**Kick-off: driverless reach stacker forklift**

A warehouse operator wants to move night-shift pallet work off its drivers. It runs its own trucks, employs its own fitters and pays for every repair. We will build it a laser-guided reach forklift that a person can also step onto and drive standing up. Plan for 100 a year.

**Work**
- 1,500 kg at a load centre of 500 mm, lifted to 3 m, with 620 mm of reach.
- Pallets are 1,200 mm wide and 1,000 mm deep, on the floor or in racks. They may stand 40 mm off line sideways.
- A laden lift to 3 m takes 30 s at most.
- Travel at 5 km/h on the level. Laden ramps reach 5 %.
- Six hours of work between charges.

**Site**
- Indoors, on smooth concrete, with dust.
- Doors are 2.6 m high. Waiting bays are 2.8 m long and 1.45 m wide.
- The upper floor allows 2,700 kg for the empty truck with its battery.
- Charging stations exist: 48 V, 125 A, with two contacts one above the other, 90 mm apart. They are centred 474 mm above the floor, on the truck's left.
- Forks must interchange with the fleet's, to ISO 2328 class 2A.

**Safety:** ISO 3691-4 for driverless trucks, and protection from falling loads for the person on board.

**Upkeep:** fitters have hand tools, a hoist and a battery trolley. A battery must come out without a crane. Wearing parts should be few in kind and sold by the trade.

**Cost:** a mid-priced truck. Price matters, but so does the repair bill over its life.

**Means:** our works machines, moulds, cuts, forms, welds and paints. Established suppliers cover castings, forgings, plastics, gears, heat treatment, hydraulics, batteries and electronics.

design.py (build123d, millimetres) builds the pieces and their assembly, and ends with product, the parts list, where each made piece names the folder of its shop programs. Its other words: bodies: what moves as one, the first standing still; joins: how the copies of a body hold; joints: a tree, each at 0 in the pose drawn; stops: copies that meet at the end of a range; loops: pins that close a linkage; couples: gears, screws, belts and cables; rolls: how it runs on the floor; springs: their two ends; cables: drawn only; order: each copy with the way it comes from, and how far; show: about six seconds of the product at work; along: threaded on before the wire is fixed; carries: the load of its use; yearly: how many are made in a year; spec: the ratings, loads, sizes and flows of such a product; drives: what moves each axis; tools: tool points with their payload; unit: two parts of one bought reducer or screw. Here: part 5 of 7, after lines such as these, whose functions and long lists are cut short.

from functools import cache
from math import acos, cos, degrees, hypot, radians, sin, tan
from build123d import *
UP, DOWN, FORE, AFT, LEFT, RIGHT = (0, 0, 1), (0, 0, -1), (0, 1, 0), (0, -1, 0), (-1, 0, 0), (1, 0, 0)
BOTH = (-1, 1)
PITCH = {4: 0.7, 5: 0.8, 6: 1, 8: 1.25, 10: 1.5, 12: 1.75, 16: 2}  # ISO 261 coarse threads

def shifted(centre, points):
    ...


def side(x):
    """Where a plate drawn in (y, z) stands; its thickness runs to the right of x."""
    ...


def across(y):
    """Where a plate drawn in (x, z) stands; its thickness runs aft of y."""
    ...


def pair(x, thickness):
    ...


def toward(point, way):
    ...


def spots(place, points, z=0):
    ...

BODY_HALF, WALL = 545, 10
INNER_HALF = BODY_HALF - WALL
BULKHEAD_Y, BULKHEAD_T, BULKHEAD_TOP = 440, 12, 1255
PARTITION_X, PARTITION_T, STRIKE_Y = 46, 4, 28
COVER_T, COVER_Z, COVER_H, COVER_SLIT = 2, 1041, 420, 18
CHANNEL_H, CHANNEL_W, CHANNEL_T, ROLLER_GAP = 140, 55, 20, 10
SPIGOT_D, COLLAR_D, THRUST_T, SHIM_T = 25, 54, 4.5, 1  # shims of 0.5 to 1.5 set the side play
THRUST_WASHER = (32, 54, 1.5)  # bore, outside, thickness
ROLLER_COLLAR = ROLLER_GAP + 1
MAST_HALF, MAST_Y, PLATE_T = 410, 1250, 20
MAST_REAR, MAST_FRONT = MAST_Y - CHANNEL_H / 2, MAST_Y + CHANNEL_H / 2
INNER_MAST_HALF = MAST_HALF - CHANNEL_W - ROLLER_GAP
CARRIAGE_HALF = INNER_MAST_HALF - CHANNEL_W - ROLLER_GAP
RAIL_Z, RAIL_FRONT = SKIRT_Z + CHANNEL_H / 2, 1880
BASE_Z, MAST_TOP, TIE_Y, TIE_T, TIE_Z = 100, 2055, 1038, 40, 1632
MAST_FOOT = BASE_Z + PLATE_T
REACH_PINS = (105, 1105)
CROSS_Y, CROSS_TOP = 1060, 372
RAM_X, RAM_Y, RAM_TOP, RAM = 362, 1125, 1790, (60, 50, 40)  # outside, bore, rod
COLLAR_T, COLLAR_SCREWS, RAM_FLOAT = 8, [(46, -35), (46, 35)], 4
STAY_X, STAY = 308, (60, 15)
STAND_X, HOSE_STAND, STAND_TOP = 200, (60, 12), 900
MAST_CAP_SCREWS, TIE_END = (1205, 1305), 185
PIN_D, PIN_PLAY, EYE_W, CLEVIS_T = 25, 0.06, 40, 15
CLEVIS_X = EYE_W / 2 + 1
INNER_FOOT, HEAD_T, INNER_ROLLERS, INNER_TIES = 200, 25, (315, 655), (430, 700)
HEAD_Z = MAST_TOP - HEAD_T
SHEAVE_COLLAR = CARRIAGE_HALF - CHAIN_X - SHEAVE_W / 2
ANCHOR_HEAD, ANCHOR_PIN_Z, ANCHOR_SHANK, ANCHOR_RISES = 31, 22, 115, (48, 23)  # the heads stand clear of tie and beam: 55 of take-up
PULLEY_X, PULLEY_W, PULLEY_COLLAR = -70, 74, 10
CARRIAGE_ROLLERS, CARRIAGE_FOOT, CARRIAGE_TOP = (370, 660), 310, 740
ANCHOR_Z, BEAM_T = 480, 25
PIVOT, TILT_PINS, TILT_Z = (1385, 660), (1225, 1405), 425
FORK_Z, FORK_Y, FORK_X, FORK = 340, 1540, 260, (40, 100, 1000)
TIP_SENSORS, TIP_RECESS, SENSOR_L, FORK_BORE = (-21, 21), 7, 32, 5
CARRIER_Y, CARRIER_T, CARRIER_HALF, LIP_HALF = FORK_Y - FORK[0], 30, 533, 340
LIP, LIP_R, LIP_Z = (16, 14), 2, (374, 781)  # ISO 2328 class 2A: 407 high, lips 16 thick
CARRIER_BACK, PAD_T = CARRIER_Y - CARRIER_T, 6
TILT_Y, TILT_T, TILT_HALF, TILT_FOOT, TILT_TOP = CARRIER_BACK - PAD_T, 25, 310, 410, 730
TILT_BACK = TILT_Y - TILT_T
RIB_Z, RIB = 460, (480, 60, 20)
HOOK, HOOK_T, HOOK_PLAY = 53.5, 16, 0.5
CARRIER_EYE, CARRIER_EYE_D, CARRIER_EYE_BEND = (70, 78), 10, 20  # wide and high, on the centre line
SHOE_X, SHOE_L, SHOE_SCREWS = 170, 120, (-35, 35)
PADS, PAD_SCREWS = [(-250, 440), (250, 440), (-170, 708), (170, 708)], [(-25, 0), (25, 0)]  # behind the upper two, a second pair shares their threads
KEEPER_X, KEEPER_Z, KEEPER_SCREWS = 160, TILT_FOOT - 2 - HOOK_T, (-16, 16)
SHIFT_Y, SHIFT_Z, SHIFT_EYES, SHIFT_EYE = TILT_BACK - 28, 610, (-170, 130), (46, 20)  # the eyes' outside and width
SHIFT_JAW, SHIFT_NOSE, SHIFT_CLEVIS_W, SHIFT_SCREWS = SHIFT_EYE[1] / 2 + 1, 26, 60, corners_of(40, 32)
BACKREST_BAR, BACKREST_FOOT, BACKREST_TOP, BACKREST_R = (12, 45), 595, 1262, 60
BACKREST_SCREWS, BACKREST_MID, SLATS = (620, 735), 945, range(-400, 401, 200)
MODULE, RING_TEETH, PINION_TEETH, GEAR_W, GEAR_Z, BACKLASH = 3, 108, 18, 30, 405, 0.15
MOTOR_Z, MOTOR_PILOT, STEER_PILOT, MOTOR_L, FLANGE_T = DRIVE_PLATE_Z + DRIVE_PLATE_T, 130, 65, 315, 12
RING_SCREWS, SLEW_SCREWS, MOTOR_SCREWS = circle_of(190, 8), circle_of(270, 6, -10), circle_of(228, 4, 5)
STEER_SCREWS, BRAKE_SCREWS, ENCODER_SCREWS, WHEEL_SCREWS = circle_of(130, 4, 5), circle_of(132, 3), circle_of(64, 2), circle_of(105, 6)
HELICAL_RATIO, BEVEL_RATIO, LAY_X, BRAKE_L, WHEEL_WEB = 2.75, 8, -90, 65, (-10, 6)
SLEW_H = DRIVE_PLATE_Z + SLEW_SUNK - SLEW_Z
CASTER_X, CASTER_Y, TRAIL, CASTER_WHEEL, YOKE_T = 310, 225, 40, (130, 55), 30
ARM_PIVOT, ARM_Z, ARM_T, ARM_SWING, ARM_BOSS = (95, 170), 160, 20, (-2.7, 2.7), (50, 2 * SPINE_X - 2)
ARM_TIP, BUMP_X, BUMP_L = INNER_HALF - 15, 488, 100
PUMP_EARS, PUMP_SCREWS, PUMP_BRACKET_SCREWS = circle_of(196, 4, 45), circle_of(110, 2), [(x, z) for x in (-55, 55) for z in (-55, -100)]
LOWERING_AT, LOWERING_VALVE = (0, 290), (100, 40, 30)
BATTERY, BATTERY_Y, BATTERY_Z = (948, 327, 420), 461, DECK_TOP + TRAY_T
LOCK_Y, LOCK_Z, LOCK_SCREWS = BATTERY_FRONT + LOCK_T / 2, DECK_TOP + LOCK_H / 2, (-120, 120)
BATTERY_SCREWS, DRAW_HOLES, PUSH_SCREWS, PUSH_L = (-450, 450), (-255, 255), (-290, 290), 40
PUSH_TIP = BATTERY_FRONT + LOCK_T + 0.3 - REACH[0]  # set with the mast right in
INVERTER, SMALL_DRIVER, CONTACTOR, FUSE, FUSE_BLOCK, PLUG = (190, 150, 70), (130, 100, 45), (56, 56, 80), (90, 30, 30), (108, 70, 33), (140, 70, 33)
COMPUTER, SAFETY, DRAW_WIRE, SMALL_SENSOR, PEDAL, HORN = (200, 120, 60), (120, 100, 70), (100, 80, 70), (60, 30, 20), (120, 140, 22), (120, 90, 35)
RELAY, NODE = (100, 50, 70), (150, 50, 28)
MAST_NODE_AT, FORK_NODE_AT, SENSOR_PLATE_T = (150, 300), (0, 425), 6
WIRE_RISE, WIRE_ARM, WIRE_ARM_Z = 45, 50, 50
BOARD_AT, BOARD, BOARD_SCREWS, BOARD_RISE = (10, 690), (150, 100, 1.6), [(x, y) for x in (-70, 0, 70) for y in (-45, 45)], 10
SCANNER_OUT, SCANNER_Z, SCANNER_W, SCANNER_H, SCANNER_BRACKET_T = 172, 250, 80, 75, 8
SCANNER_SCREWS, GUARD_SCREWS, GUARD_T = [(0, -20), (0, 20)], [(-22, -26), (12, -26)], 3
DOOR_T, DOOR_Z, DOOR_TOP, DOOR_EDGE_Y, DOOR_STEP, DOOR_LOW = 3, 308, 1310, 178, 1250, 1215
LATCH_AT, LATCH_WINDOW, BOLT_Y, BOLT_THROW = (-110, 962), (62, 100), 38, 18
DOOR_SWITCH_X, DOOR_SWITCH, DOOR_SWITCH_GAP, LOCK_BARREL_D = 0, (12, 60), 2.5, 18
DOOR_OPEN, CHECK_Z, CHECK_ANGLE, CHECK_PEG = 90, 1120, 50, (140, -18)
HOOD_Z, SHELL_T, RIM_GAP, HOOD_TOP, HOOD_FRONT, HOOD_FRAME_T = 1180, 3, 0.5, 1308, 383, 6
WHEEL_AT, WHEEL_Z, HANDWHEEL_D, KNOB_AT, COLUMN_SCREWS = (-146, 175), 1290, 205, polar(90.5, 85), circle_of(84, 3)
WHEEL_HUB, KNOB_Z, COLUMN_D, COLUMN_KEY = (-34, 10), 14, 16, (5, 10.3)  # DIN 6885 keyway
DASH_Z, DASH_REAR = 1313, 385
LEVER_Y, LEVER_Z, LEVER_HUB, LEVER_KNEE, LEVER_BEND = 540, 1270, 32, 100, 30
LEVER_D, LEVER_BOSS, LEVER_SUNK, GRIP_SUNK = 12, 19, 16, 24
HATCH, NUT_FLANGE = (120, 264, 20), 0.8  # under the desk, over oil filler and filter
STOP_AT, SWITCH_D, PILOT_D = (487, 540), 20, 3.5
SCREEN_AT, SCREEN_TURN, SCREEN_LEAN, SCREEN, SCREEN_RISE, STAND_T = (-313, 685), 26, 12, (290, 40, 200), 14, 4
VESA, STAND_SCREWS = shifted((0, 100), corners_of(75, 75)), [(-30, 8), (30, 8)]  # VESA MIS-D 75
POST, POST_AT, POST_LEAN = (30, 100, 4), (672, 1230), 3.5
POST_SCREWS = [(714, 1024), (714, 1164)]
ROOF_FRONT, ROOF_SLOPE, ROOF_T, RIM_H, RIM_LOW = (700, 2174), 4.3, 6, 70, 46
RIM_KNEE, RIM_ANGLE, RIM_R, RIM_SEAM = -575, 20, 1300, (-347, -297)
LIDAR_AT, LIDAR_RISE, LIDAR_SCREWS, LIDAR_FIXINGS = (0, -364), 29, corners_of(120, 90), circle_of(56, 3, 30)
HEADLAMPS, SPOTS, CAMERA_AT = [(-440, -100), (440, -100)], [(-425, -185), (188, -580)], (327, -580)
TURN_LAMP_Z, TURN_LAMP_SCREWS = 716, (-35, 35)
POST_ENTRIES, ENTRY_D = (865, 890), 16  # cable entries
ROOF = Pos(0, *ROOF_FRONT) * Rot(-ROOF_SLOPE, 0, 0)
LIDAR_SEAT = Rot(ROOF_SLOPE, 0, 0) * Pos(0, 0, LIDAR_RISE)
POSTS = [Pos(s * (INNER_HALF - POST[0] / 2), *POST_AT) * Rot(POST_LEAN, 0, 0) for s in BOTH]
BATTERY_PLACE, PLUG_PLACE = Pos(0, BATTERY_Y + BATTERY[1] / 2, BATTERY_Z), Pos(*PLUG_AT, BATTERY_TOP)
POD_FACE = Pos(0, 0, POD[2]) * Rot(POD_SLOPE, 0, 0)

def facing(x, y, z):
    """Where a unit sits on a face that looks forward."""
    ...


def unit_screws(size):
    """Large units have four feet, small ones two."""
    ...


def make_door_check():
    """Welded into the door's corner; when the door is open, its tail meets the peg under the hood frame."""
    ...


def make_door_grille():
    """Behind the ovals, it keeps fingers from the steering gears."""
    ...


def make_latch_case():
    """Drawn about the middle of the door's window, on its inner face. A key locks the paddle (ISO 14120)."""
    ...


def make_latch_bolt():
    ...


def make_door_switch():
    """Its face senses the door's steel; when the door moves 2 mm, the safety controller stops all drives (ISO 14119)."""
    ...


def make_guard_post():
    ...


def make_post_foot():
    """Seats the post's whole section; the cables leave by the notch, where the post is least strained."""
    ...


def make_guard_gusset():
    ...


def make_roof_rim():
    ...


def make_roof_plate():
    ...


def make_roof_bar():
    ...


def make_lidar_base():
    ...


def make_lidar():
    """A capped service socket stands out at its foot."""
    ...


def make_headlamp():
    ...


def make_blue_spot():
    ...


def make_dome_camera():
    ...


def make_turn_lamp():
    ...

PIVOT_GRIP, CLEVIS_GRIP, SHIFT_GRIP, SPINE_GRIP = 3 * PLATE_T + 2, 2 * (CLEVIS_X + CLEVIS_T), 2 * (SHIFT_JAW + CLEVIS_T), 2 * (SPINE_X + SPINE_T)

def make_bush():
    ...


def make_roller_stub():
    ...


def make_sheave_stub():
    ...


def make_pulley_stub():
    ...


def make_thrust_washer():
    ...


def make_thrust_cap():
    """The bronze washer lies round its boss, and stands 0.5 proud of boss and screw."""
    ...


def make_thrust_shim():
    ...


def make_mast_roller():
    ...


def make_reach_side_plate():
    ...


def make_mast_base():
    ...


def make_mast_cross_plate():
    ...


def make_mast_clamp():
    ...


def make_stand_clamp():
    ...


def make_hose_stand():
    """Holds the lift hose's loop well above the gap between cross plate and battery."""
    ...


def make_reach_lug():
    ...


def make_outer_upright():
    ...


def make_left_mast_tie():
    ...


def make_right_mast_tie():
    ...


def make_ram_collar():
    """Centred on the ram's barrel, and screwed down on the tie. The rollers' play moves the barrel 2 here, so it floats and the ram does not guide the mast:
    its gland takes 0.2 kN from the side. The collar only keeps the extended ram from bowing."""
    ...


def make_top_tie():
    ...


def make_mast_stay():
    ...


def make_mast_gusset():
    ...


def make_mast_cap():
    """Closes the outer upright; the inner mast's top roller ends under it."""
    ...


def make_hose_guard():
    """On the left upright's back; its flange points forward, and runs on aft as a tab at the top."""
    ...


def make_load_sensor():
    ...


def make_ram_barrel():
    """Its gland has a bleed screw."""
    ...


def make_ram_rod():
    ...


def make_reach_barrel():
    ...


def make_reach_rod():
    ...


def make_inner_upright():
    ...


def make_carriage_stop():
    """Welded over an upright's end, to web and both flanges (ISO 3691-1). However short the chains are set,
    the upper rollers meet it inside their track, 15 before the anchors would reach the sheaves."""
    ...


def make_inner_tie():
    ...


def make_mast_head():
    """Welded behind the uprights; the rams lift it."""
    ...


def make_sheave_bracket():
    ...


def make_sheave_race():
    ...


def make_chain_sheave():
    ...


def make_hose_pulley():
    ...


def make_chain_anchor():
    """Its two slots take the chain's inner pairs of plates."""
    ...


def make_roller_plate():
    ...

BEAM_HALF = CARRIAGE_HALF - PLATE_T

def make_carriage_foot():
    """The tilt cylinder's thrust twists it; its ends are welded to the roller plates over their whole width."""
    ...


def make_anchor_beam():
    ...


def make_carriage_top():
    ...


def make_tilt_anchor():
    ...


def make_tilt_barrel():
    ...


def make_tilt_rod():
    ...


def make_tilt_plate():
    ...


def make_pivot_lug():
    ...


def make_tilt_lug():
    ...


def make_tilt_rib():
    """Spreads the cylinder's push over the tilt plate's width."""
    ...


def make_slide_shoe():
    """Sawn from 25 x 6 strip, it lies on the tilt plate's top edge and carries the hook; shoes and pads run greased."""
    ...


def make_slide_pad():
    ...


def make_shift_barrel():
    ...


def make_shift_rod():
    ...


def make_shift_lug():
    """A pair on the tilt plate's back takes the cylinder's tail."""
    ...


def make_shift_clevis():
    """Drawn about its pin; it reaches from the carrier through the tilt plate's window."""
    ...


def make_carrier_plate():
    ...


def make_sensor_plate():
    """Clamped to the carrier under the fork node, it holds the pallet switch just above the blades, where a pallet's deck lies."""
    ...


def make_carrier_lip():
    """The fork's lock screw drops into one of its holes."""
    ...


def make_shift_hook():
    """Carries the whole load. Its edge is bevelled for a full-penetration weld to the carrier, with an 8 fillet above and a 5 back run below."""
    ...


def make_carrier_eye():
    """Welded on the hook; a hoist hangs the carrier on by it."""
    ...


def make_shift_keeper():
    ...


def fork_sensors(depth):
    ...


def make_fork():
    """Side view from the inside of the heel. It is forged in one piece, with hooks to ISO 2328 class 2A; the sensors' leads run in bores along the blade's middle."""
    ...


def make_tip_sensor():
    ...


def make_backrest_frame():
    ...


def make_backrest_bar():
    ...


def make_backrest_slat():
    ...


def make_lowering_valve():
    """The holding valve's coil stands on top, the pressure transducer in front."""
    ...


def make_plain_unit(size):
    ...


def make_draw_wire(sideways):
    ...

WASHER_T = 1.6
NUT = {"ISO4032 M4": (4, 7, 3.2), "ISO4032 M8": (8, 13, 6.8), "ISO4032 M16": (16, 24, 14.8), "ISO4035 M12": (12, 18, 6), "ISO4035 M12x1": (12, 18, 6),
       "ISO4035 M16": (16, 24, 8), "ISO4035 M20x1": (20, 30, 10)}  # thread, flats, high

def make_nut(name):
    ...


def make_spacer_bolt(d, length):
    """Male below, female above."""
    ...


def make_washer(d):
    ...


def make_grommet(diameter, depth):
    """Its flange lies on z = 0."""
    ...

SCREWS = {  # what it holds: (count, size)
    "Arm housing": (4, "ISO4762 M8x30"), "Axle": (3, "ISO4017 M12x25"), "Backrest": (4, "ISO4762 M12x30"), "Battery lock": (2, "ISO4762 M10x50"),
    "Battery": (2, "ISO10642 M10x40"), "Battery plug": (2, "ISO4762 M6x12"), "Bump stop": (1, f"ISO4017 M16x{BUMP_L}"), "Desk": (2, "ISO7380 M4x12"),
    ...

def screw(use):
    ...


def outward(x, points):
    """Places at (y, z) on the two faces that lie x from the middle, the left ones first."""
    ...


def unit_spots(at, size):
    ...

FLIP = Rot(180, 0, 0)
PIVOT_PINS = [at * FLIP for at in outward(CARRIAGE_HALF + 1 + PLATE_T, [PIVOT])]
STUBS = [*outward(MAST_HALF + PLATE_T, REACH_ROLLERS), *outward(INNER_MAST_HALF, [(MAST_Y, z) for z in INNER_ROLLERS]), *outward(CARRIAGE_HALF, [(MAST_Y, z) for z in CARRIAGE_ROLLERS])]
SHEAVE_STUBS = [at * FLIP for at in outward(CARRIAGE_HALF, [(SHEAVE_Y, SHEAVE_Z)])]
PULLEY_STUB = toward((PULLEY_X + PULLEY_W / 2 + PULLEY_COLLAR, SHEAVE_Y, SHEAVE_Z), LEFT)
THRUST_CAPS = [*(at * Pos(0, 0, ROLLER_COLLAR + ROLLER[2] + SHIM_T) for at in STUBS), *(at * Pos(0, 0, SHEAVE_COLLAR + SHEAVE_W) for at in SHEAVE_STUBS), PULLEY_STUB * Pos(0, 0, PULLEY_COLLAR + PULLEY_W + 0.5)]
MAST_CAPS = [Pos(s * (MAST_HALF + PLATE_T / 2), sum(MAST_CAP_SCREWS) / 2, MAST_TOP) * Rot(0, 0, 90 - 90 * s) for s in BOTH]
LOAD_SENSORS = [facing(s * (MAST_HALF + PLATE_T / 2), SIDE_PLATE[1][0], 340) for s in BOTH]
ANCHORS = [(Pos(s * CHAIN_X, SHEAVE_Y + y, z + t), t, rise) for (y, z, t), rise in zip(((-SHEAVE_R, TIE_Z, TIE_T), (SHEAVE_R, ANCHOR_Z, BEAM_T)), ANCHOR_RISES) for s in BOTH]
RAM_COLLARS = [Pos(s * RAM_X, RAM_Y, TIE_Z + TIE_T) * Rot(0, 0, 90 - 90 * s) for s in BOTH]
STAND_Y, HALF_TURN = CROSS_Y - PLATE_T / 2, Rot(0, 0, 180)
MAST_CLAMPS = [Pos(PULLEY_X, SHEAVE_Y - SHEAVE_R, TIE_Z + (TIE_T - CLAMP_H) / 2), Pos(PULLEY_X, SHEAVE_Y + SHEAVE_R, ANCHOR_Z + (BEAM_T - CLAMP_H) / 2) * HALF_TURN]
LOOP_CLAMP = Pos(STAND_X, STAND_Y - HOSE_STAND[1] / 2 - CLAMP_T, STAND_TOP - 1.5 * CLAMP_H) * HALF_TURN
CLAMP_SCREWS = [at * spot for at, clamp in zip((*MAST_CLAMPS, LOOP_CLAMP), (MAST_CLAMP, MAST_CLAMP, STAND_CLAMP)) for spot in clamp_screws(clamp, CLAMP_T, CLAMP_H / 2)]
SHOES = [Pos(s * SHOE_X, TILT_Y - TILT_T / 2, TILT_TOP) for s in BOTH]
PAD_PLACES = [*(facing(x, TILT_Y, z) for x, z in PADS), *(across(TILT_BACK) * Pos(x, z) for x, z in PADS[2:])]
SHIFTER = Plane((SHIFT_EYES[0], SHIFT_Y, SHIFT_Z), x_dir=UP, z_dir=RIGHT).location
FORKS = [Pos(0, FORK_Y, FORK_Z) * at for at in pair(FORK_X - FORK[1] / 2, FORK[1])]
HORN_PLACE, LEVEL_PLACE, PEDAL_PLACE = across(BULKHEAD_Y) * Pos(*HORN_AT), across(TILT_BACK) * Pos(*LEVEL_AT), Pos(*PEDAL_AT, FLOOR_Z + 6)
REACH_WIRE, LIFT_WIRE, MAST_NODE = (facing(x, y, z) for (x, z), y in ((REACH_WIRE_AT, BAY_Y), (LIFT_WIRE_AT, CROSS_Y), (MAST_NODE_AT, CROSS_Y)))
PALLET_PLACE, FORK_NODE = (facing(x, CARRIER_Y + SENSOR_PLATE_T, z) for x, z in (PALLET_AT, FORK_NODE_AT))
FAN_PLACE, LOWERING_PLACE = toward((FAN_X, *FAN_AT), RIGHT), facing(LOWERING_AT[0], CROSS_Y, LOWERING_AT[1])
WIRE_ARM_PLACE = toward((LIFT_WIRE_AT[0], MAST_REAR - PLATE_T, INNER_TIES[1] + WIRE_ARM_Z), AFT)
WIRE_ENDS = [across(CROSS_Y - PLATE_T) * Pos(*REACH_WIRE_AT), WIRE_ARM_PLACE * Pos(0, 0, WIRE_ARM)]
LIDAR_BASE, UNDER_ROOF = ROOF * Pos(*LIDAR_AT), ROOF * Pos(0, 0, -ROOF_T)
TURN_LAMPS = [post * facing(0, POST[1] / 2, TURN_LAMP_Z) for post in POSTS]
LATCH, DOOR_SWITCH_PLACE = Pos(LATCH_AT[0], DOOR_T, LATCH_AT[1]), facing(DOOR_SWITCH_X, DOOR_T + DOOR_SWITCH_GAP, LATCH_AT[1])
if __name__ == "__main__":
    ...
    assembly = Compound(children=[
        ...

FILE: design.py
        Pos(0, 0, CHECK_Z) * make_door_check(),  # Door check-1
        across(DOOR_T + COVER_T) * make_door_grille(),  # Door grille-1
        LATCH * make_latch_case(),  # Latch case-1
        LATCH * toward((-10, BOLT_Y - DOOR_T, 0), RIGHT) * make_latch_bolt(),  # Latch bolt-1
        DOOR_SWITCH_PLACE * make_door_switch(),  # Door switch-1
        *[toward((DOOR_SWITCH_X, y, LATCH_AT[1]), way) * make_nut("ISO4035 M12x1") for y, way in ((STRIKE_Y, AFT), (STRIKE_Y + PARTITION_T, FORE))],  # Door switch nut

        # Guard
        *[at * make_guard_post() for at in POSTS],  # Guard post
        *[at * make_post_foot() for at in pair(INNER_HALF - POST[0], POST[0])],  # Post foot
        *[at * screw("Post") for at in outward(BODY_HALF, POST_SCREWS)],  # Post screw
        *[at * make_guard_gusset() for at in pair(INNER_HALF, WALL)],  # Guard gusset
        ROOF * make_roof_rim(),  # Roof rim-1
        UNDER_ROOF * make_roof_plate(),  # Roof plate-1
        *[UNDER_ROOF * Pos(0, y, 0) * make_roof_bar() for y in (-15, RIM_SEAM[1])],  # Roof bar
        LIDAR_BASE * make_lidar_base(),  # Lidar base-1
        *[at * make_washer(6) for at in spots(LIDAR_BASE, LIDAR_SCREWS, 6)],  # Lidar base washer
        *[at * screw("Lidar base") for at in spots(LIDAR_BASE, LIDAR_SCREWS, 6 + WASHER_T)],  # Lidar base screw
        LIDAR_BASE * LIDAR_SEAT * make_lidar(),  # Lidar-1
        *[at * FLIP * make_washer(6) for at in spots(LIDAR_BASE * LIDAR_SEAT, LIDAR_FIXINGS, -8)],  # Lidar washer
        *[at * FLIP * screw("Lidar") for at in spots(LIDAR_BASE * LIDAR_SEAT, LIDAR_FIXINGS, -8 - WASHER_T)],  # Lidar screw
        UNDER_ROOF * Pos(LIDAR_AT[0], LIDAR_AT[1] + 30) * FLIP * make_grommet(ENTRY_D, ROOF_T),  # Roof bush-1
        *[post * toward((0, -POST[1] / 2, z), AFT) * make_grommet(ENTRY_D, ROOF_T) for post in POSTS for z in POST_ENTRIES],  # Post bush
        *[at * make_headlamp() for at in spots(UNDER_ROOF, HEADLAMPS)],  # Headlamp
        *[at * Rot(0, 0, 180) * make_blue_spot() for at in spots(UNDER_ROOF, SPOTS)],  # Blue spot
        UNDER_ROOF * Pos(*CAMERA_AT) * make_dome_camera(),  # Dome camera-1
        *[at * make_washer(8) for at in spots(ROOF, [*HEADLAMPS, *SPOTS, CAMERA_AT])],  # Lamp washer
        *[at * screw("Lamp") for at in spots(ROOF, [*HEADLAMPS, *SPOTS, CAMERA_AT], WASHER_T)],  # Lamp screw
        *[at * make_turn_lamp() for at in TURN_LAMPS],  # Turn lamp
        *[lamp * Pos(0, z, 25) * screw("Turn lamp") for lamp in TURN_LAMPS for z in TURN_LAMP_SCREWS],  # Turn lamp screw

        # Rollers: four for reach, four on the inner mast, four on the lift carriage
        *[at * make_roller_stub() for at in STUBS],  # Roller stub
        *[at * Pos(0, 0, ROLLER_COLLAR) * make_mast_roller() for at in STUBS],  # Mast roller
        *[at * Pos(0, 0, -SHIM_T) * make_thrust_shim() for at in THRUST_CAPS[:12]],  # Thrust shim
        *[at * make_thrust_cap() for at in THRUST_CAPS[:12]],  # Thrust cap
        *[at * Pos(0, 0, THRUST_T - THRUST_WASHER[2]) * make_thrust_washer() for at in THRUST_CAPS[:12]],  # Thrust washer
        *[at * make_thrust_cap() for at in THRUST_CAPS[12:]],  # Sheave cap
        *[at * Pos(0, 0, THRUST_T - 0.5) * screw("Thrust") for at in THRUST_CAPS],  # Thrust screw

        # Reach carriage and outer mast
        facing(0, REACH_PINS[0], RAIL_Z) * make_reach_barrel(),  # Reach barrel-1
        facing(0, REACH_PINS[0], RAIL_Z) * make_reach_rod(),  # Reach rod-1
        Pos(0, 0, BASE_Z) * make_mast_base(),  # Mast base-1
        *[at * make_reach_side_plate() for at in pair(MAST_HALF, PLATE_T)],  # Reach side plate
        across(CROSS_Y) * make_mast_cross_plate(),  # Mast cross plate-1
        *[facing(x, PUSH_TIP + PUSH_L, LOCK_Z) * screw("Push") for x in PUSH_SCREWS],  # Push screw
        *[facing(x, CROSS_Y, LOCK_Z) * make_nut("ISO4035 M12") for x in PUSH_SCREWS],  # Push nut
        *[at * make_reach_lug() for at in pair(CLEVIS_X, CLEVIS_T)],  # Reach lug
        *[Pos(s * MAST_HALF, MAST_Y, MAST_FOOT) * Rot(0, 0, 90 + 90 * s) * make_outer_upright() for s in BOTH],  # Outer upright
        Pos(0, 0, TIE_Z) * make_left_mast_tie(),  # Left mast tie-1
        Pos(0, 0, TIE_Z) * make_right_mast_tie(),  # Right mast tie-1
        Pos(0, 0, MAST_TOP - TIE_T) * make_top_tie(),  # Top tie-1
        *[Pos(s * STAY_X, TIE_Y + 20, TIE_Z + TIE_T) * make_mast_stay() for s in BOTH],  # Mast stay
        *[at * make_mast_gusset() for at in pair(MAST_HALF, PLATE_T)],  # Mast gusset
        Location() * make_hose_guard(),  # Hose guard-1
        Pos(STAND_X, STAND_Y, CROSS_TOP) * make_hose_stand(),  # Hose stand-1
        *[LOOP_CLAMP * turn * make_stand_clamp() for turn in (HALF_TURN, Location())],  # Stand clamp
        *[at * turn * make_mast_clamp() for at in MAST_CLAMPS for turn in (HALF_TURN, Location())],  # Mast clamp
        *[at * make_washer(6) for at in CLAMP_SCREWS],  # Hose clamp washer
        *[at * Pos(0, 0, WASHER_T) * screw("Hose clamp") for at in CLAMP_SCREWS],  # Hose clamp screw
        *[at * make_mast_cap() for at in MAST_CAPS],  # Mast cap
        *[Pos(s * (MAST_HALF + PLATE_T / 2), y, MAST_TOP + 10) * screw("Mast cap") for s in BOTH for y in MAST_CAP_SCREWS],  # Mast cap screw
        *[at * make_load_sensor() for at in LOAD_SENSORS],  # Load sensor
        *[at * Pos(0, s * 10, 12) * screw("Load sensor") for at in LOAD_SENSORS for s in BOTH],  # Load sensor screw
        LIFT_WIRE * make_draw_wire(True),  # Lift encoder-1
        *[at * screw("Lift wire") for at in unit_spots(LIFT_WIRE, DRAW_WIRE)],  # Lift wire screw
        MAST_NODE * make_plain_unit(NODE),  # Mast node-1
        *[at * screw("Mast node") for at in unit_spots(MAST_NODE, NODE)],  # Mast node screw
        *[at * screw("Wire end") for at in WIRE_ENDS],  # Wire end screw
        LOWERING_PLACE * make_lowering_valve(),  # Lowering valve-1
        *[at * screw("Lowering valve") for at in unit_spots(LOWERING_PLACE, LOWERING_VALVE)],  # Lowering valve screw
        *[Pos(s * RAM_X, RAM_Y, MAST_FOOT) * make_ram_barrel() for s in BOTH],  # Ram barrel
        *[Pos(s * RAM_X, RAM_Y, MAST_FOOT) * make_ram_rod() for s in BOTH],  # Ram rod
        *[Pos(s * RAM_X, RAM_Y, BASE_Z) * FLIP * screw("Ram foot") for s in BOTH],  # Ram foot screw
        *[Pos(s * RAM_X, RAM_Y, MAST_TOP) * screw("Ram head") for s in BOTH],  # Ram head screw
        *[at * make_ram_collar() for at in RAM_COLLARS],  # Ram collar
        *[at * screw("Ram collar") for collar in RAM_COLLARS for at in spots(collar, COLLAR_SCREWS, COLLAR_T)],  # Ram collar screw

        # Inner mast
        *[Pos(s * INNER_MAST_HALF, MAST_Y, INNER_FOOT) * Rot(0, 0, 90 + 90 * s) * make_inner_upright() for s in BOTH],  # Inner upright
        *[Pos(s * (INNER_MAST_HALF - CHANNEL_W / 2), MAST_Y, MAST_TOP) * make_carriage_stop() for s in BOTH],  # Carriage stop
        *[Pos(0, MAST_REAR, z) * make_inner_tie() for z in INNER_TIES],  # Inner tie
        WIRE_ARM_PLACE * make_spacer_bolt(6, WIRE_ARM),  # Wire arm-1
        Pos(0, 0, HEAD_Z) * make_mast_head(),  # Mast head-1
        *[at * make_sheave_bracket() for at in (*pair(CARRIAGE_HALF, PLATE_T), side(PULLEY_STUB.position.X))],  # Sheave bracket
        *[at * make_sheave_stub() for at in SHEAVE_STUBS],  # Sheave stub
        *[at * Pos(0, 0, SHEAVE_COLLAR) * make_sheave_race() for at in SHEAVE_STUBS],  # Sheave race
        *[at * Pos(0, 0, SHEAVE_COLLAR) * make_chain_sheave() for at in SHEAVE_STUBS],  # Chain sheave
        PULLEY_STUB * make_pulley_stub(),  # Pulley stub-1
        PULLEY_STUB * Pos(0, 0, PULLEY_COLLAR) * make_hose_pulley(),  # Hose pulley-1
        *[at * Pos(0, 0, rise) * make_chain_anchor() for at, _, rise in ANCHORS],  # Chain anchor
        *[at * Pos(0, 0, -t) * FLIP * make_nut("ISO4032 M16") for at, t, _ in ANCHORS],  # Anchor nut
        *[at * Pos(0, 0, -t - NUT["ISO4032 M16"][2]) * FLIP * make_nut("ISO4035 M16") for at, t, _ in ANCHORS],  # Anchor lock nut
        *[at * make_nut("ISO4035 M16") for at, *_ in ANCHORS],  # Anchor top nut

        # Lift carriage and tilt frame
        *[at * make_roller_plate() for at in pair(BEAM_HALF, PLATE_T)],  # Roller plate
        Pos(0, 0, CARRIAGE_FOOT) * make_carriage_foot(),  # Carriage foot-1
        Pos(0, 0, ANCHOR_Z) * make_anchor_beam(),  # Anchor beam-1
        Pos(0, MAST_FRONT, CARRIAGE_TOP) * make_carriage_top(),  # Carriage top-1
        *[at * make_tilt_anchor() for at in pair(CLEVIS_X, CLEVIS_T)],  # Tilt anchor
        facing(0, TILT_PINS[0], TILT_Z) * make_tilt_barrel(),  # Tilt barrel-1
        facing(0, TILT_PINS[0], TILT_Z) * make_tilt_rod(),  # Tilt rod-1
        across(TILT_Y) * make_tilt_plate(),  # Tilt plate-1
        *[at * make_pivot_lug() for x in (BEAM_HALF - 1 - PLATE_T, CARRIAGE_HALF + 1) for at in pair(x, PLATE_T)],  # Pivot lug
        *[at * Pos(0, 0, k * (PLATE_T + 1)) * make_bush() for k in (2, 0, 1) for at in PIVOT_PINS],  # Pivot bush
        *[at * make_tilt_lug() for at in pair(CLEVIS_X, CLEVIS_T)],  # Tilt lug
        Pos(0, TILT_BACK, RIB_Z) * make_tilt_rib(),  # Tilt rib-1
        *[at * make_slide_shoe() for at in SHOES],  # Slide shoe
        *[at * Pos(x, 0, PAD_T - 0.5) * screw("Shoe") for at in SHOES for x in SHOE_SCREWS],  # Shoe screw
        *[at * make_slide_pad() for at in PAD_PLACES],  # Slide pad
        *[at * screw("Pad") for place in PAD_PLACES for at in spots(place, PAD_SCREWS, PAD_T - 0.5)],  # Pad screw
        LEVEL_PLACE * make_plain_unit(SMALL_SENSOR),  # Level sensor-1
        *[at * screw("Level sensor") for at in unit_spots(LEVEL_PLACE, SMALL_SENSOR)],  # Level sensor screw
        SHIFTER * make_shift_barrel(),  # Shift barrel-1
        SHIFTER * make_shift_rod(),  # Shift rod-1
        *[Pos(0, 0, SHIFT_Z + z) * make_shift_lug() for z in (-SHIFT_GRIP / 2, SHIFT_JAW)],  # Shift lug
        Pos(SHIFT_EYES[1], SHIFT_Y, SHIFT_Z) * make_shift_clevis(),  # Shift clevis-1
        *[facing(x, CARRIER_Y, z) * screw("Shift clevis") for x, z in shifted((SHIFT_EYES[1], SHIFT_Z), SHIFT_SCREWS)],  # Shift clevis screw

        # Carrier, forks and backrest
        across(CARRIER_Y) * make_carrier_plate(),  # Carrier plate-1
        *[Pos(0, CARRIER_Y - LIP[0] / 2, z) * make_carrier_lip() for z in (LIP_Z[0], LIP_Z[1] - LIP[1])],  # Carrier lip
        Pos(0, CARRIER_BACK - HOOK, TILT_TOP + PAD_T + HOOK_T) * Rot(-90, 0, 0) * make_shift_hook(),  # Shift hook-1
        Pos(0, CARRIER_BACK - HOOK + CARRIER_EYE_D, TILT_TOP + PAD_T + HOOK_T) * make_carrier_eye(),  # Carrier eye-1
        *[Pos(s * KEEPER_X, CARRIER_BACK - HOOK, KEEPER_Z) * make_shift_keeper() for s in BOTH],  # Shift keeper
        *[facing(s * KEEPER_X + x, CARRIER_Y, KEEPER_Z + HOOK_T / 2) * screw("Keeper") for s in BOTH for x in KEEPER_SCREWS],  # Keeper screw
        across(CARRIER_Y + SENSOR_PLATE_T) * make_sensor_plate(),  # Sensor plate-1
        FORK_NODE * make_plain_unit(NODE),  # Fork node-1
        *[at * screw("Fork node") for at in unit_spots(FORK_NODE, NODE)],  # Fork node screw
        PALLET_PLACE * make_plain_unit(SMALL_SENSOR),  # Pallet switch-1
        *[at * screw("Pallet switch") for at in unit_spots(PALLET_PLACE, SMALL_SENSOR)],  # Pallet switch screw
        *[at * make_fork() for at in FORKS],  # Fork
        *[Pos(s * FORK_X, CARRIER_Y - LIP[0] / 2, LIP_Z[1] + 24) * screw("Fork lock") for s in BOTH],  # Fork lock screw
        *[fork * at * make_tip_sensor() for fork in FORKS for at in fork_sensors(TIP_RECESS)],  # Tip sensor
        across(CARRIER_BACK + BACKREST_BAR[1]) * make_backrest_frame(),  # Backrest frame-1
        Pos(0, CARRIER_BACK, BACKREST_MID) * make_backrest_bar(),  # Backrest bar-1
        *[Pos(x, CARRIER_BACK + BACKREST_BAR[1] / 2, BACKREST_MID + 8) * make_backrest_slat() for x in SLATS],  # Backrest slat
        *[at * screw("Backrest") for at in outward(CARRIER_HALF + BACKREST_BAR[0], [(CARRIER_Y - CARRIER_T / 2, z) for z in BACKREST_SCREWS])],  # Backrest screw
    ])


# ---------------------------------------------------------------- pieces

S235, S355, ALLOY, EPDM = "mild steel S235", "structural steel S355", "alloy steel 42CrMo4", "rubber EPDM"
GREY, BLACK, RED, DARK, RUBBER = "#3a3a3c paint", "#161618 paint", "#d81e2c paint", "#1a1a1c plastic", "black rubber"
BRIGHT, BLACKENED, ORANGE = "steel", "blackened steel", "#e8843c plastic"

MADE = [  # material, finish, {piece: copies}
    (S235, GREY, {"Centre plate": 1, "Left panel": 1, "Right panel": 1, "Rear skirt": 1, "Spine": 1, "Drive spine": 1, "Bracket tie": 1, "Left leg": 1, "Right leg": 1, "Leg sole": 2, "Leg nose": 2, "Leg cheek": 2,
                  "Bottom tie": 1, "Battery deck": 1, "Battery guide": 2, "Battery runner": 2, "Switch lug": 1, "Shelf": 1, "Front beam": 1, "Screen bracket": 1, "Console ledge": 1, "Partition": 1, "Hood frame": 1, "Lug": 9, "Edge bar": 1, "Caster lug": 2,
                  "Spring seat": 1, "Spring guide": 2, "Spring pot": 2, "Pot floor": 2, "Hinge lug": 2, "Check peg": 1, "Scanner bracket": 2, "Front cover": 1, "Post block": 4, "Guard gusset": 2, "Roof rim": 1,
                  "Roof plate": 1, "Roof bar": 2, "Hose guard": 1, "Hose stand": 1, "Ram collar": 2, "Mast cap": 2, "Mast stay": 2, "Load wheel hub": 2, "Hub cap": 2}),
    (S355, GREY, {"Left rail": 1, "Right rail": 1, "Stub axle": 2, "Drive bracket": 2, "Drive plate": 1, "Mast base": 1, "Reach side plate": 2, "Mast cross plate": 1, "Reach lug": 2,
                  "Outer upright": 2, "Left mast tie": 1, "Right mast tie": 1, "Top tie": 1, "Mast gusset": 2, "Roller stub": 12, "Inner upright": 2, "Carriage stop": 2, "Inner tie": 2, "Mast head": 1, "Sheave bracket": 3,
                  "Sheave stub": 2, "Pulley stub": 1, "Roller plate": 2, "Carriage foot": 1, "Anchor beam": 1, "Carriage top": 1, "Tilt anchor": 2, "Tilt plate": 1, "Pivot lug": 4, "Shift lug": 2,
                  "Tilt lug": 2, "Tilt rib": 1, "Carrier plate": 1, "Carrier lip": 2, "Shift hook": 1, "Carrier eye": 1, "Shift keeper": 2, "Caster arm": 1, "Arm boss": 1, "Caster stem": 1, "Caster yoke": 1, "Drive wheel hub": 1,
                  "Guard post": 2, "Post foot": 2}),
    (S355, BLACKENED, {"Shift clevis": 1}),
    (S235, BLACK, {"Floor plate": 1, "Bumper carrier": 1, "Bumper flange": 1, "Scanner guard": 2, "Pump bracket": 1, "Tank foot": 1, "Tank shell": 1, "Tank end": 1, "Tank port end": 1, "Suction stub": 1,
                   "Tank lid": 1, "Battery tray": 1, "Battery lock": 1, "Fan bracket": 1, "Screen stand": 1, "Backrest frame": 1, "Backrest bar": 1, "Backrest slat": 5,
                   "Grab handle": 1, "Door grille": 1, "Sensor plate": 1}),
    (S235, RED, {"Door": 1, "Door lug": 2, "Door check": 1}),
    (S235, BLACKENED, {"Reach stop": 2, "Mount block": 2, "Droop block": 1, "Inner spacer": 3, "Outer spacer": 3, "Axle washer": 3, "Pin washer": 9, "Caster washer": 2,
                       "Pinion washer": 1, "Handwheel washer": 1, "Thrust cap": 12, "Sheave cap": 3, "Caster housing": 1, "Thrust shim": 12}),
    (ALLOY, BLACKENED, {"Long pin": 2, "Clevis pin": 3, "Pivot pin": 2, "Shift pin": 2, "Caster axle": 1, "Ring gear": 1, "Steering pinion": 1,
                        "Lift lever": 1, "Tilt lever": 1, "Reach lever": 1, "Travel lever": 1}),
    ("spring steel", BLACKENED, {"Caster spring": 2}),
    ("brass C360", "brass", {"Charging strip": 2, "Terminal post": 2}),
    ("aluminium 6061-T6", "aluminium", {"Heat plate": 1}),
    ("acetal (POM)", DARK, {"Charging insulator": 1, "Slide shoe": 2, "Slide pad": 6, "Hose pulley": 1, "Mast clamp": 4, "Stand clamp": 2}),
    ("aluminium A356", BLACK, {"Handwheel": 1}),
    ("PA12", DARK, {"Lidar base": 1}),
    ("ABS", DARK, {"Instrument pod": 1, "Lever gate": 1, "Writing desk": 1}),
    ("ABS", "#2a2a2c plastic", {"Dashboard": 1, "Hood": 1}),
    ("rubber NBR", RUBBER, {"Floor mat": 1, "Rubber ring": 8}),
    ("foam", DARK, {"Back pad": 1}),
    ("FR4", "green", {"Valve board": 1}),
]
SAME_SHAPE = {"Caster washer": "Pin washer", "Pinion washer": "Pin washer", "Handwheel washer": "Pin washer", "Sheave cap": "Thrust cap"}


def thread(size, places, depth, male=False, pitch=None):
    """Threads that run down from each place."""
    return [{"male": male, "d": size, "pitch": pitch or PITCH[size], "from": list(at.position), "to": list((at * Pos(0, 0, -depth)).position)} for at in places]


def top_holes(size, points, z, depth):
    return thread(size, spots(Location(), points, z), depth)


def spacer_threads(size, length):
    return thread(size, [Location()], 6, male=True) + top_holes(size, [(0, 0)], length, min(12, length - 2))

def switch_thread(panel):
    return thread(SWITCH_D, [Location()], panel + 14, male=True, pitch=1)


TRACTION = "induction motor 48 V 6.5 kW 2100 rpm"
GEARBOX = f"helical-bevel wheel gearbox {HELICAL_RATIO * BEVEL_RATIO:.0f}:1, 1400 N m, with flexible input coupling"
STEERING = "brushless steering motor 48 V 750 W with planetary gearbox 40:1 and two-channel absolute encoder"
BRAKE_UNIT = "spring-applied brake 40 N m 24 V 45 W"
SLEWING = "sealed four-point slewing bearing 160 x 300 x 48"
BEARING = "deep-groove ball bearing 6208-2RS 40 x 80 x 18"
CASTER_UNIT = "polyurethane wheel 130 x 55 on ball bearings, 25 bore"
SHEAVE = "leaf chain sheave for BL544, 94 tread, 26 between flanges, on a ball bearing, 40 bore"
RAM_UNIT = "hydraulic lift ram 50/40 x 1470, 200 bar, with hose-burst valve"
REACH_UNIT = "double-acting hydraulic cylinder 63/35 x 620 with counterbalance valve"
TILT_UNIT = "double-acting hydraulic cylinder 80/40 x 29 with counterbalance valve"
SHIFT_UNIT = "double-acting hydraulic cylinder 40/22 x 100 with position sensor"
VALVE_UNIT = "four-section proportional valve 24 V 30 l/min, relief 175 bar and 115 bar on lift, with three spring-centred levers and their sensors"
TRAVEL_UNIT = "spring-centred travel control, forward and reverse, two channels 5 V"
BUSH = "self-lubricating bronze bush with graphite plugs 25 x 32 x 20"
CONTROLLER = "AC motor controller 48 V 350 A with its own 250 A fuse, CAN and torque-off input"
COLUMN_UNIT = "steering wheel sensor 24 V with friction brake"
LATCH_UNIT = "weld-on flush paddle latch with spring bolt and key lock"
NODE_UNIT = "sealed CAN input node 24 V 2 W with eight sockets for switching, analogue and CAN sensors"

BOUGHT = {  # piece: copies, what is bought, material, finish, grams, threads
    "Traction stator": (1, TRACTION, "steel", BLACK, 33000, top_holes(8, BRAKE_SCREWS, MOTOR_L, 20)),
    "Traction rotor": (1, TRACTION, "steel", BRIGHT, 14000),
    "Brake magnet": (1, BRAKE_UNIT, "steel", BRIGHT, 5500, top_holes(4, ENCODER_SCREWS, BRAKE_L, 12)),
    "Brake disc": (1, BRAKE_UNIT, "steel", BRIGHT, 600),
    "Motor encoder": (1, "two-channel hollow-shaft quadrature encoder 64 pulses 24 V", "aluminium", DARK, 150),
    "Gearbox housing": (1, GEARBOX, "cast iron", GREY, 38000, top_holes(10, RING_SCREWS, GEAR_Z, 26)),
    "Gearbox input": (1, GEARBOX, "steel", BRIGHT, 1400),
    "Gearbox layshaft": (1, GEARBOX, "steel", BRIGHT, 1800),
    "Gearbox output": (1, GEARBOX, "steel", BRIGHT, 4500, top_holes(12, WHEEL_SCREWS, WHEEL_WEB[0], 20)),
    "Slewing inner ring": (1, SLEWING, "steel", BRIGHT, 6400),
    "Slewing outer ring": (1, SLEWING, "steel", BRIGHT, 9400, top_holes(12, SLEW_SCREWS, SLEW_H, 26)),
    "Steering motor": (1, STEERING, "aluminium", BLACK, 8500),
    "Steering output": (1, STEERING, "steel", BRIGHT, 700, thread(8, [FLIP], 18)),
    "Drive tyre": (1, "press-on polyurethane tyre 343 x 114 x 203 on a steel band", "polyurethane", DARK, 11500),
    "Load tyre": (2, "press-on polyurethane tyre 254 x 102 x 190 on a steel band", "polyurethane", ORANGE, 5000),
    "Bearing inner ring": (6, BEARING, "steel", BRIGHT, 140),
    "Bearing outer ring": (6, BEARING, "steel", BRIGHT, 230),
    "Caster race": (2, CASTER_UNIT, "steel", BRIGHT, 250),
    "Caster wheel": (2, CASTER_UNIT, "polyurethane", DARK, 2200),
    "Mast roller": (12, "sealed mast track roller 40 x 99.5 x 28, 45 kN", "steel", BRIGHT, 1300),
    "Sheave race": (2, SHEAVE, "steel", BRIGHT, 450),
    "Chain sheave": (2, SHEAVE, "steel", BLACKENED, 1450),
    "Chain anchor": (4, "leaf chain anchor bolt M16 for chain BL544", "steel", BLACKENED, 250, thread(16, [Location()], ANCHOR_SHANK, male=True)),
    "Arm bush": (2, BUSH, "bronze", "bronze", 48),
    "Pivot bush": (6, BUSH, "bronze", "bronze", 48),
    "Thrust washer": (12, "bronze thrust washer 32 x 54 x 1.5", "bronze", "bronze", 20),
    "Fork": (2, "forged sensor fork ISO 2328 2A 100 x 40 x 1000, 1250 kg at 500 mm", "steel", BLACK, 42400,
             thread(10, [toward((-FORK[0] - LIP[0] / 2, LIP_Z[1] - FORK_Z + 24, FORK[1] / 2), FORE)], 24) + thread(8, fork_sensors(TIP_RECESS), SENSOR_L + 4, pitch=1)),
    "Ram barrel": (2, RAM_UNIT, "steel", BLACK, 13500, thread(12, [FLIP], 24)),
    "Ram rod": (2, RAM_UNIT, "steel", BLACKENED, 17000, top_holes(12, [(0, 0)], HEAD_Z - MAST_FOOT, 30)),
    "Reach barrel": (1, REACH_UNIT, "steel", BLACK, 9000),
    "Reach rod": (1, REACH_UNIT, "steel", "chrome", 6800),
    "Tilt barrel": (1, TILT_UNIT, "steel", BLACK, 3600),
    "Tilt rod": (1, TILT_UNIT, "steel", "chrome", 2300),
    "Shift barrel": (1, SHIFT_UNIT, "steel", BLACK, 1500),
    "Shift rod": (1, SHIFT_UNIT, "steel", "chrome", 950),
    "Pump motor": (1, "induction pump motor 48 V 8.6 kW S3 15% with encoder", "steel", BLACK, 32000, thread(8, [Pos(*point) * FLIP for point in PUMP_SCREWS], 20)),
    "Pump sleeve": (4, "steel spacer sleeve 8.4 x 12 x 26", "steel", "zinc steel", 12),
    "Pump washer": (4, "large washer to ISO 7093, 8.4 x 24 x 2", "steel", "zinc steel", 6),
    "Gear pump": (1, "hydraulic gear pump 11 cc 210 bar", "aluminium", "aluminium", 3500),
    "Return filter": (1, "tank-top return filter 25 micron with bypass", "aluminium", "aluminium", 900),
    "Filler cap": (1, "filler breather with strainer and dipstick", "PA6", DARK, 160),
    "Drain plug": (1, "magnetic drain plug M12 x 1.5 with bonded seal", "steel", "zinc steel", 25, thread(12, [Location()], 8, male=True, pitch=1.5)),
    "Valve bank": (1, VALVE_UNIT, "cast iron", BLACK, 17000),
    "Lever hub": (3, VALVE_UNIT, "steel", BRIGHT, 130, top_holes(LEVER_D, [(0, 0)], LEVER_HUB, LEVER_SUNK)),
    "Travel control": (1, TRAVEL_UNIT, "aluminium", DARK, 450),
    "Travel hub": (1, TRAVEL_UNIT, "steel", BRIGHT, 130, top_holes(LEVER_D, [(0, 0)], LEVER_HUB, LEVER_SUNK)),
    "Lever grip": (3, "tapered lever grip M12", "PA6", DARK, 25, thread(LEVER_D, [Location()], GRIP_SUNK)),
    "Slim grip": (1, "cylindrical lever grip M12", "PA6", DARK, 14, thread(LEVER_D, [Location()], GRIP_SUNK)),
    "Lowering valve": (1, "lowering brake valve 40 l/min with normally closed holding valve 24 V 20 W and pressure transducer", "steel", "zinc steel", 950),
    "Battery": (1, "sealed lithium iron phosphate traction battery 48 V 300 Ah with BMS, thermistors and CAN, in a counterweight steel case", "steel", BLACK, 450000,
                thread(6, spots(BATTERY_PLACE.inverse() * PLUG_PLACE, unit_screws(PLUG)), 12) + thread(10, [facing(x, BATTERY[1] / 2, LOCK_Z - BATTERY_Z) for x in BATTERY_SCREWS], 20)),
    "Battery plug": (1, "battery connector 500 A with pilot contacts, pair", "PA6", DARK, 600),
    "Main fuse": (1, "fuse 500 A 80 V in a holder", "PA6", DARK, 150),
    "Branch fuses": (1, "fuse block 80 V with fuses of 160, 50 and 20 A", "PA6", DARK, 250),
    "Cable lug": (2, "tubular cable lug 35 mm2 for M8", "copper", "copper", 18),
    "Main contactor": (1, "contactor 500 A with 24 V coil", "PA6", DARK, 650),
    "Charge contactor": (1, "contactor 250 A with 24 V coil", "PA6", DARK, 650),
    "Traction controller": (1, CONTROLLER, "aluminium", DARK, 2400),
    "Pump controller": (1, CONTROLLER, "aluminium", DARK, 2400),
    "Steering driver": (1, "servo driver 48 V 50 A with CAN and torque-off input", "aluminium", "aluminium", 650),
    "Converter": (1, "isolated DC converter 48 V to 24 V 500 W, fused", "aluminium", "aluminium", 900),
    "Vehicle computer": (1, "vehicle computer 24 V 30 W with CAN, Ethernet, radio and lamp outputs", "aluminium", "aluminium", 1500),
    "Safety controller": (1, "two-channel safety controller 24 V 5 W with encoder inputs and 2 A outputs", "PC", "yellow plastic", 450),
    "Valve relay": (1, "safety relay 24 V 2 W with two force-guided contacts of 10 A in series, a feedback contact and a 10 A fuse", "PA6", DARK, 250),
    "Fan": (1, "fan 120 x 25, 24 V 5 W", "PBT", DARK, 170),
    "Horn": (1, "horn 24 V 30 W", "steel", BLACK, 300),
    "Pedal": (1, "presence pedal switch 24 V", "aluminium", DARK, 600),
    "Reach encoder": (1, "draw-wire encoder 1.25 m 24 V with CAN", "aluminium", "aluminium", 650),
    "Lift encoder": (1, "draw-wire encoder 2 m 24 V with CAN", "aluminium", "aluminium", 700),
    "Level sensor": (1, "inclinometer 24 V with CAN", "aluminium", DARK, 80),
    "Pallet switch": (1, "photoelectric pallet switch 24 V with background suppression, range 50 mm", "PBT", DARK, 50),
    "Mast node": (1, NODE_UNIT, "aluminium", DARK, 250),
    "Fork node": (1, NODE_UNIT, "aluminium", DARK, 250),
    "Load sensor": (2, "photoelectric pallet sensor 24 V", "PBT", DARK, 40),
    "Tip sensor": (4, "photoelectric sensor M8 x 1, 24 V", "stainless steel", BRIGHT, 12, thread(8, [Location()], SENSOR_L, male=True, pitch=1)),
    "Safety scanner": (2, "safety laser scanner 275 degrees 24 V 4 W", "aluminium", DARK, 700,
                       top_holes(5, SCANNER_SCREWS, 0, 12) + thread(4, [toward((x, s * SCANNER_W / 2, z), (0, s, 0)) for s in BOTH for x, z in GUARD_SCREWS], 9)),
    "Bumper edge": (1, "pressure-sensitive safety edge 22 x 30 with T-foot", EPDM, RUBBER, 2000),
    "Bumper rail": (1, "aluminium C-rail 30 x 8 for a safety edge, bent and drilled", "aluminium", BLACK, 1000),
    "Roof bush": (1, "grommet for a 16 mm hole", EPDM, RUBBER, 1),
    "Post bush": (4, "grommet for a 16 mm hole", EPDM, RUBBER, 1),
    "Grommet": (4, "grommet for a 40 mm hole", EPDM, RUBBER, 5),
    "Battery grommet": (1, "grommet for a 60 mm hole", EPDM, RUBBER, 5),
    "Cable grommet": (1, "grommet strip, cut for a 200 x 36 opening", EPDM, RUBBER, 18),
    "Hose grommet": (1, "grommet strip, cut for a 96 x 124 opening", EPDM, RUBBER, 17),
    "Cover grommet": (1, "grommet strip, cut for a 170 x 50 opening", EPDM, RUBBER, 11),
    "Lidar": (1, "navigation lidar 360 degrees 24 V 8 W", "aluminium", "#1c30c8 plastic", 830, thread(6, [Pos(*point) * FLIP for point in LIDAR_FIXINGS], 10)),
    "Headlamp": (2, "LED work lamp 24 V 10 W", "aluminium", BLACK, 380, thread(8, [Location()], 15)),
    "Blue spot": (2, "LED warning spot 24 V 10 W", "aluminium", BLACK, 330, thread(8, [Location()], 15)),
    "Dome camera": (1, "obstacle camera 24 V 4 W", "aluminium", BLACK, 350, thread(8, [Location()], 15)),
    "Turn lamp": (2, "three-colour LED signal lamp 24 V 3 W", "PC", DARK, 110),
    "Touch screen": (1, "touch screen 24 V 15 W, VESA 75", "aluminium", BLACK, 1900, thread(4, [facing(x, SCREEN[1], z) for x, z in VESA], 10)),
    "Gauge": (1, "battery and hour gauge 24 V with CAN", "PC", DARK, 120),
    "Stalk stop": (1, "emergency stop switch on a stalk, two channels 24 V", "PA6", DARK, 90, switch_thread(SHELL_T)),
    "Stop button": (2, "emergency stop button, two channels 24 V", "PA6", "#c0281e plastic", 60, switch_thread(WALL)),
    "Key switch": (1, "key switch off, manual, automatic, 24 V", "zinc", DARK, 70, switch_thread(SHELL_T)),
    "Steering sensor": (1, COLUMN_UNIT, "aluminium", DARK, 650),
    "Steering shaft": (1, COLUMN_UNIT, "steel", BRIGHT, 150, top_holes(8, [(0, 0)], WHEEL_Z - HOOD_Z + WHEEL_HUB[1] - 0.5, 16)),
    "Spinner knob": (1, "revolving knob with M6 stud", "PA6", DARK, 55, thread(6, [Location()], 16, male=True)),
    "Latch case": (1, LATCH_UNIT, "steel", BLACK, 380),
    "Latch bolt": (1, LATCH_UNIT, "steel", BRIGHT, 55),
    "Door switch": (1, "inductive safety switch M12 x 1, two channels 24 V, range 4 mm", "stainless steel", BRIGHT, 35,
                    thread(DOOR_SWITCH[0], [Pos(0, 0, DOOR_SWITCH[1])], DOOR_SWITCH[1], male=True, pitch=1)),
    "Reach switch": (1, "inductive safety switch M12 x 1, two channels 24 V, range 4 mm", "stainless steel", BRIGHT, 35,
                     thread(DOOR_SWITCH[0], [Pos(0, 0, DOOR_SWITCH[1])], DOOR_SWITCH[1], male=True, pitch=1)),
    "Board spacer": (6, "spacer bolt M4 x 10", "brass", "brass", 3, spacer_threads(4, BOARD_RISE)),
    "Dashboard spacer": (4, "spacer bolt M6 x 55", "steel", "zinc steel", 35, spacer_threads(6, DASH_Z - SHELL_T - BULKHEAD_TOP)),
    "Hood spacer": (2, "spacer bolt M6 x 125", "steel", "zinc steel", 82, spacer_threads(6, HOOD_TOP - SHELL_T - HOOD_Z)),
    "Wire arm": (1, "spacer bolt M6 x 50", "steel", "zinc steel", 32, spacer_threads(6, WIRE_ARM)),
    "Rivet nut": (2, "rivet nut M4", "aluminium", "aluminium", 1, top_holes(4, [(0, 0)], NUT_FLANGE, 10 + NUT_FLANGE)),
}
# Every machine screw is locked; those that touch plastics or are often undone have a patch in place of adhesive.
PATCHED = "Board, Dashboard, Desk, Hose clamp, Fan, Floor, Front cover, Gauge, Hood, Insulator, Lidar, Lidar base, Pad, Shelf unit, Shoe, Stand, Strip, Terminal, Turn lamp, Battery, Battery plug, Battery lock, Fork lock, Thrust".split(", ")
LOCKING = {"Console": "", "Bump stop": "", "Push": ""} | dict.fromkeys(PATCHED, " with polyamide patch")
STANDARD = {f"{use} screw": (count, size + LOCKING.get(use, " with thread lock")) for use, (count, size) in SCREWS.items()} | {
    "Terminal nut": (2, "ISO4032 M8"), "Anchor nut": (4, "ISO4032 M16"), "Anchor lock nut": (4, "ISO4035 M16"), "Switch nut": (4, "ISO4035 M20x1"),
    "Anchor top nut": (4, "ISO4035 M16"), "Bump stop nut": (1, "ISO4035 M16"), "Push nut": (2, "ISO4035 M12"), "Door switch nut": (2, "ISO4035 M12x1"), "Reach switch nut": (2, "ISO4035 M12x1"), "Terminal washer": (2, "ISO7089 M8"),
    "Hinge pin": (2, "ISO2338 6x20"), "Gauge nut": (2, "ISO4032 M4"), "Insulator washer": (2, "ISO7089 M8"), "Dashboard washer": (4, "ISO7089 M6"),
    "Hood washer": (2, "ISO7089 M6"), "Hose clamp washer": (6, "ISO7089 M6"), "Lidar base washer": (4, "ISO7089 M6"), "Lidar washer": (3, "ISO7089 M6"), "Lamp washer": (5, "ISO7089 M8")}
STANDARD_FINISH = {"Block screw": "zinc steel", "Strip screw": "zinc steel", "Terminal screw": "zinc steel"}

pieces = {name: {"folder": SAME_SHAPE.get(name, name).lower().replace(" ", "_"), "material": material, "finish": finish} for material, finish, group in MADE for name in group}
pieces |= {name: dict(zip(("bought", "material", "finish", "grams", "threads"), entry[1:])) for name, entry in BOUGHT.items()}
pieces |= {name: {"bought": size, "finish": STANDARD_FINISH.get(name, BLACKENED)} for name, (_, size) in STANDARD.items()}
pieces["Caster arm"]["threads"] = top_holes(16, [(BUMP_X - CASTER_X, 0)], ARM_T, ARM_T)
COUNT = {name: count for *_, group in MADE for name, count in group.items()} | {name: entry[0] for name, entry in (BOUGHT | STANDARD).items()}


def copies(names):
    """From a list with commas: "Lug" is every copy, "Lug-2" one, "Lug-1..6" a run."""
    found = []
    for name in names.split(", "):
        piece, _, numbers = name.partition("-")
        first, _, last = (numbers or f"1..{COUNT[piece]}").partition("..")
        found += [f"{piece}-{k}" for k in range(int(first), int(last or first) + 1)]
    return found


def joined(how, host, others):
    return [[other, copies(host)[0], how] for other in copies(others)]


def paired(how, hosts, others):
    """Shares the others out evenly among the hosts."""
    hosts, others = copies(hosts), copies(others)
    return [[other, hosts[k * len(hosts) // len(others)], how] for k, other in enumerate(others)]


# ---------------------------------------------------------------- order of assembly


def put(names, way=UP, travel=80):
    """way: where the copies come from, or a list of moves from their place outward."""
    moves = {"path": [list(move) for move in way]} if isinstance(way, list) else {"from": list(way), "travel": travel}
    return [{"put": [names] if names.startswith("@") else copies(names), **moves}]


def put_each(names, ways, travel=80):
    """Shares the copies out evenly among the ways."""
    found = copies(names)
    size = len(found) // len(ways)
    return [{"put": found[k * size:(k + 1) * size], "from": list(way), "travel": travel} for k, way in enumerate(ways)]


def in_turn(names, way=UP, travel=80):
    return [step for name in names.split(", ") for step in put(name, way, travel)]


def up_and_aft(rise):
    return [(0, 0, rise), (0, -620, 0)]


def group(name, *steps):
    return [{"group": name, "steps": [step for part in steps for step in part]}]


def axis_of(place):
    return tuple(Plane(place).z_dir)


SIDES, INSIDES, ROOF_UP = (LEFT, RIGHT), (RIGHT, LEFT), axis_of(ROOF)
ROOF_DOWN, POD_UP = axis_of(ROOF * FLIP), axis_of(POD_FACE)


def bearing_set(k, way):
    """Two bearings with their spacers, into seat k."""
    rings = lambda n: put(f"Bearing inner ring-{n}, Bearing outer ring-{n}", way, 110)
    return rings(2 * k - 1) + put(f"Inner spacer-{k}, Outer spacer-{k}", way, 110) + rings(2 * k)


def load_wheel(k, way):
    return (group(f"load wheel {k}", put(f"Load wheel hub-{k}"), put(f"Load tyre-{k}", way, 120), bearing_set(k, way)) + put(f"@load wheel {k}", way, 150)
            + in_turn(f"Axle washer-{k}, Axle screw-{k}, Hub cap-{k}, Hub cap screw-{6 * k - 5}..{6 * k}", way))


def rollers(first):
    """Rollers, shims, caps, screws and thrust washers on four stubs."""
    return [step for name in ("Mast roller", "Thrust shim", "Thrust cap", "Thrust screw", "Thrust washer") for step in put_each(f"{name}-{first}..{first + 3}", SIDES)]


order = [
    # Chassis weldment; it is painted before the grommets go in
    *put("Centre plate"), *put("Drive spine, Spine", AFT), *put("Caster lug", RIGHT), *put("Rear skirt", AFT), *put("Left panel", LEFT, 320), *put("Right panel", RIGHT, 320), *put_each("Post block", INSIDES),
    *put("Left rail, Right rail", FORE, 420), *put_each("Stub axle", SIDES), *put("Leg sole", DOWN), *put("Left leg", LEFT, 150), *put("Right leg", RIGHT, 150),
    *put("Leg nose", FORE, 150), *put_each("Leg cheek", SIDES), *put("Bottom tie", DOWN), *put("Battery deck, Shelf", FORE, 400), *put("Battery guide, Battery runner"), *put("Switch lug", DOWN), *put("Partition, Front beam", UP, 1100),
    *put("Hinge lug", [(25, 0, 0), (0, -260, 0)]), *put("Hinge pin", UP, 20), *put("Drive bracket", UP, 1100), *put("Bracket tie"), *put("Lug-7..9, Spring seat", DOWN, 200), *put("Lug-1..6", DOWN),
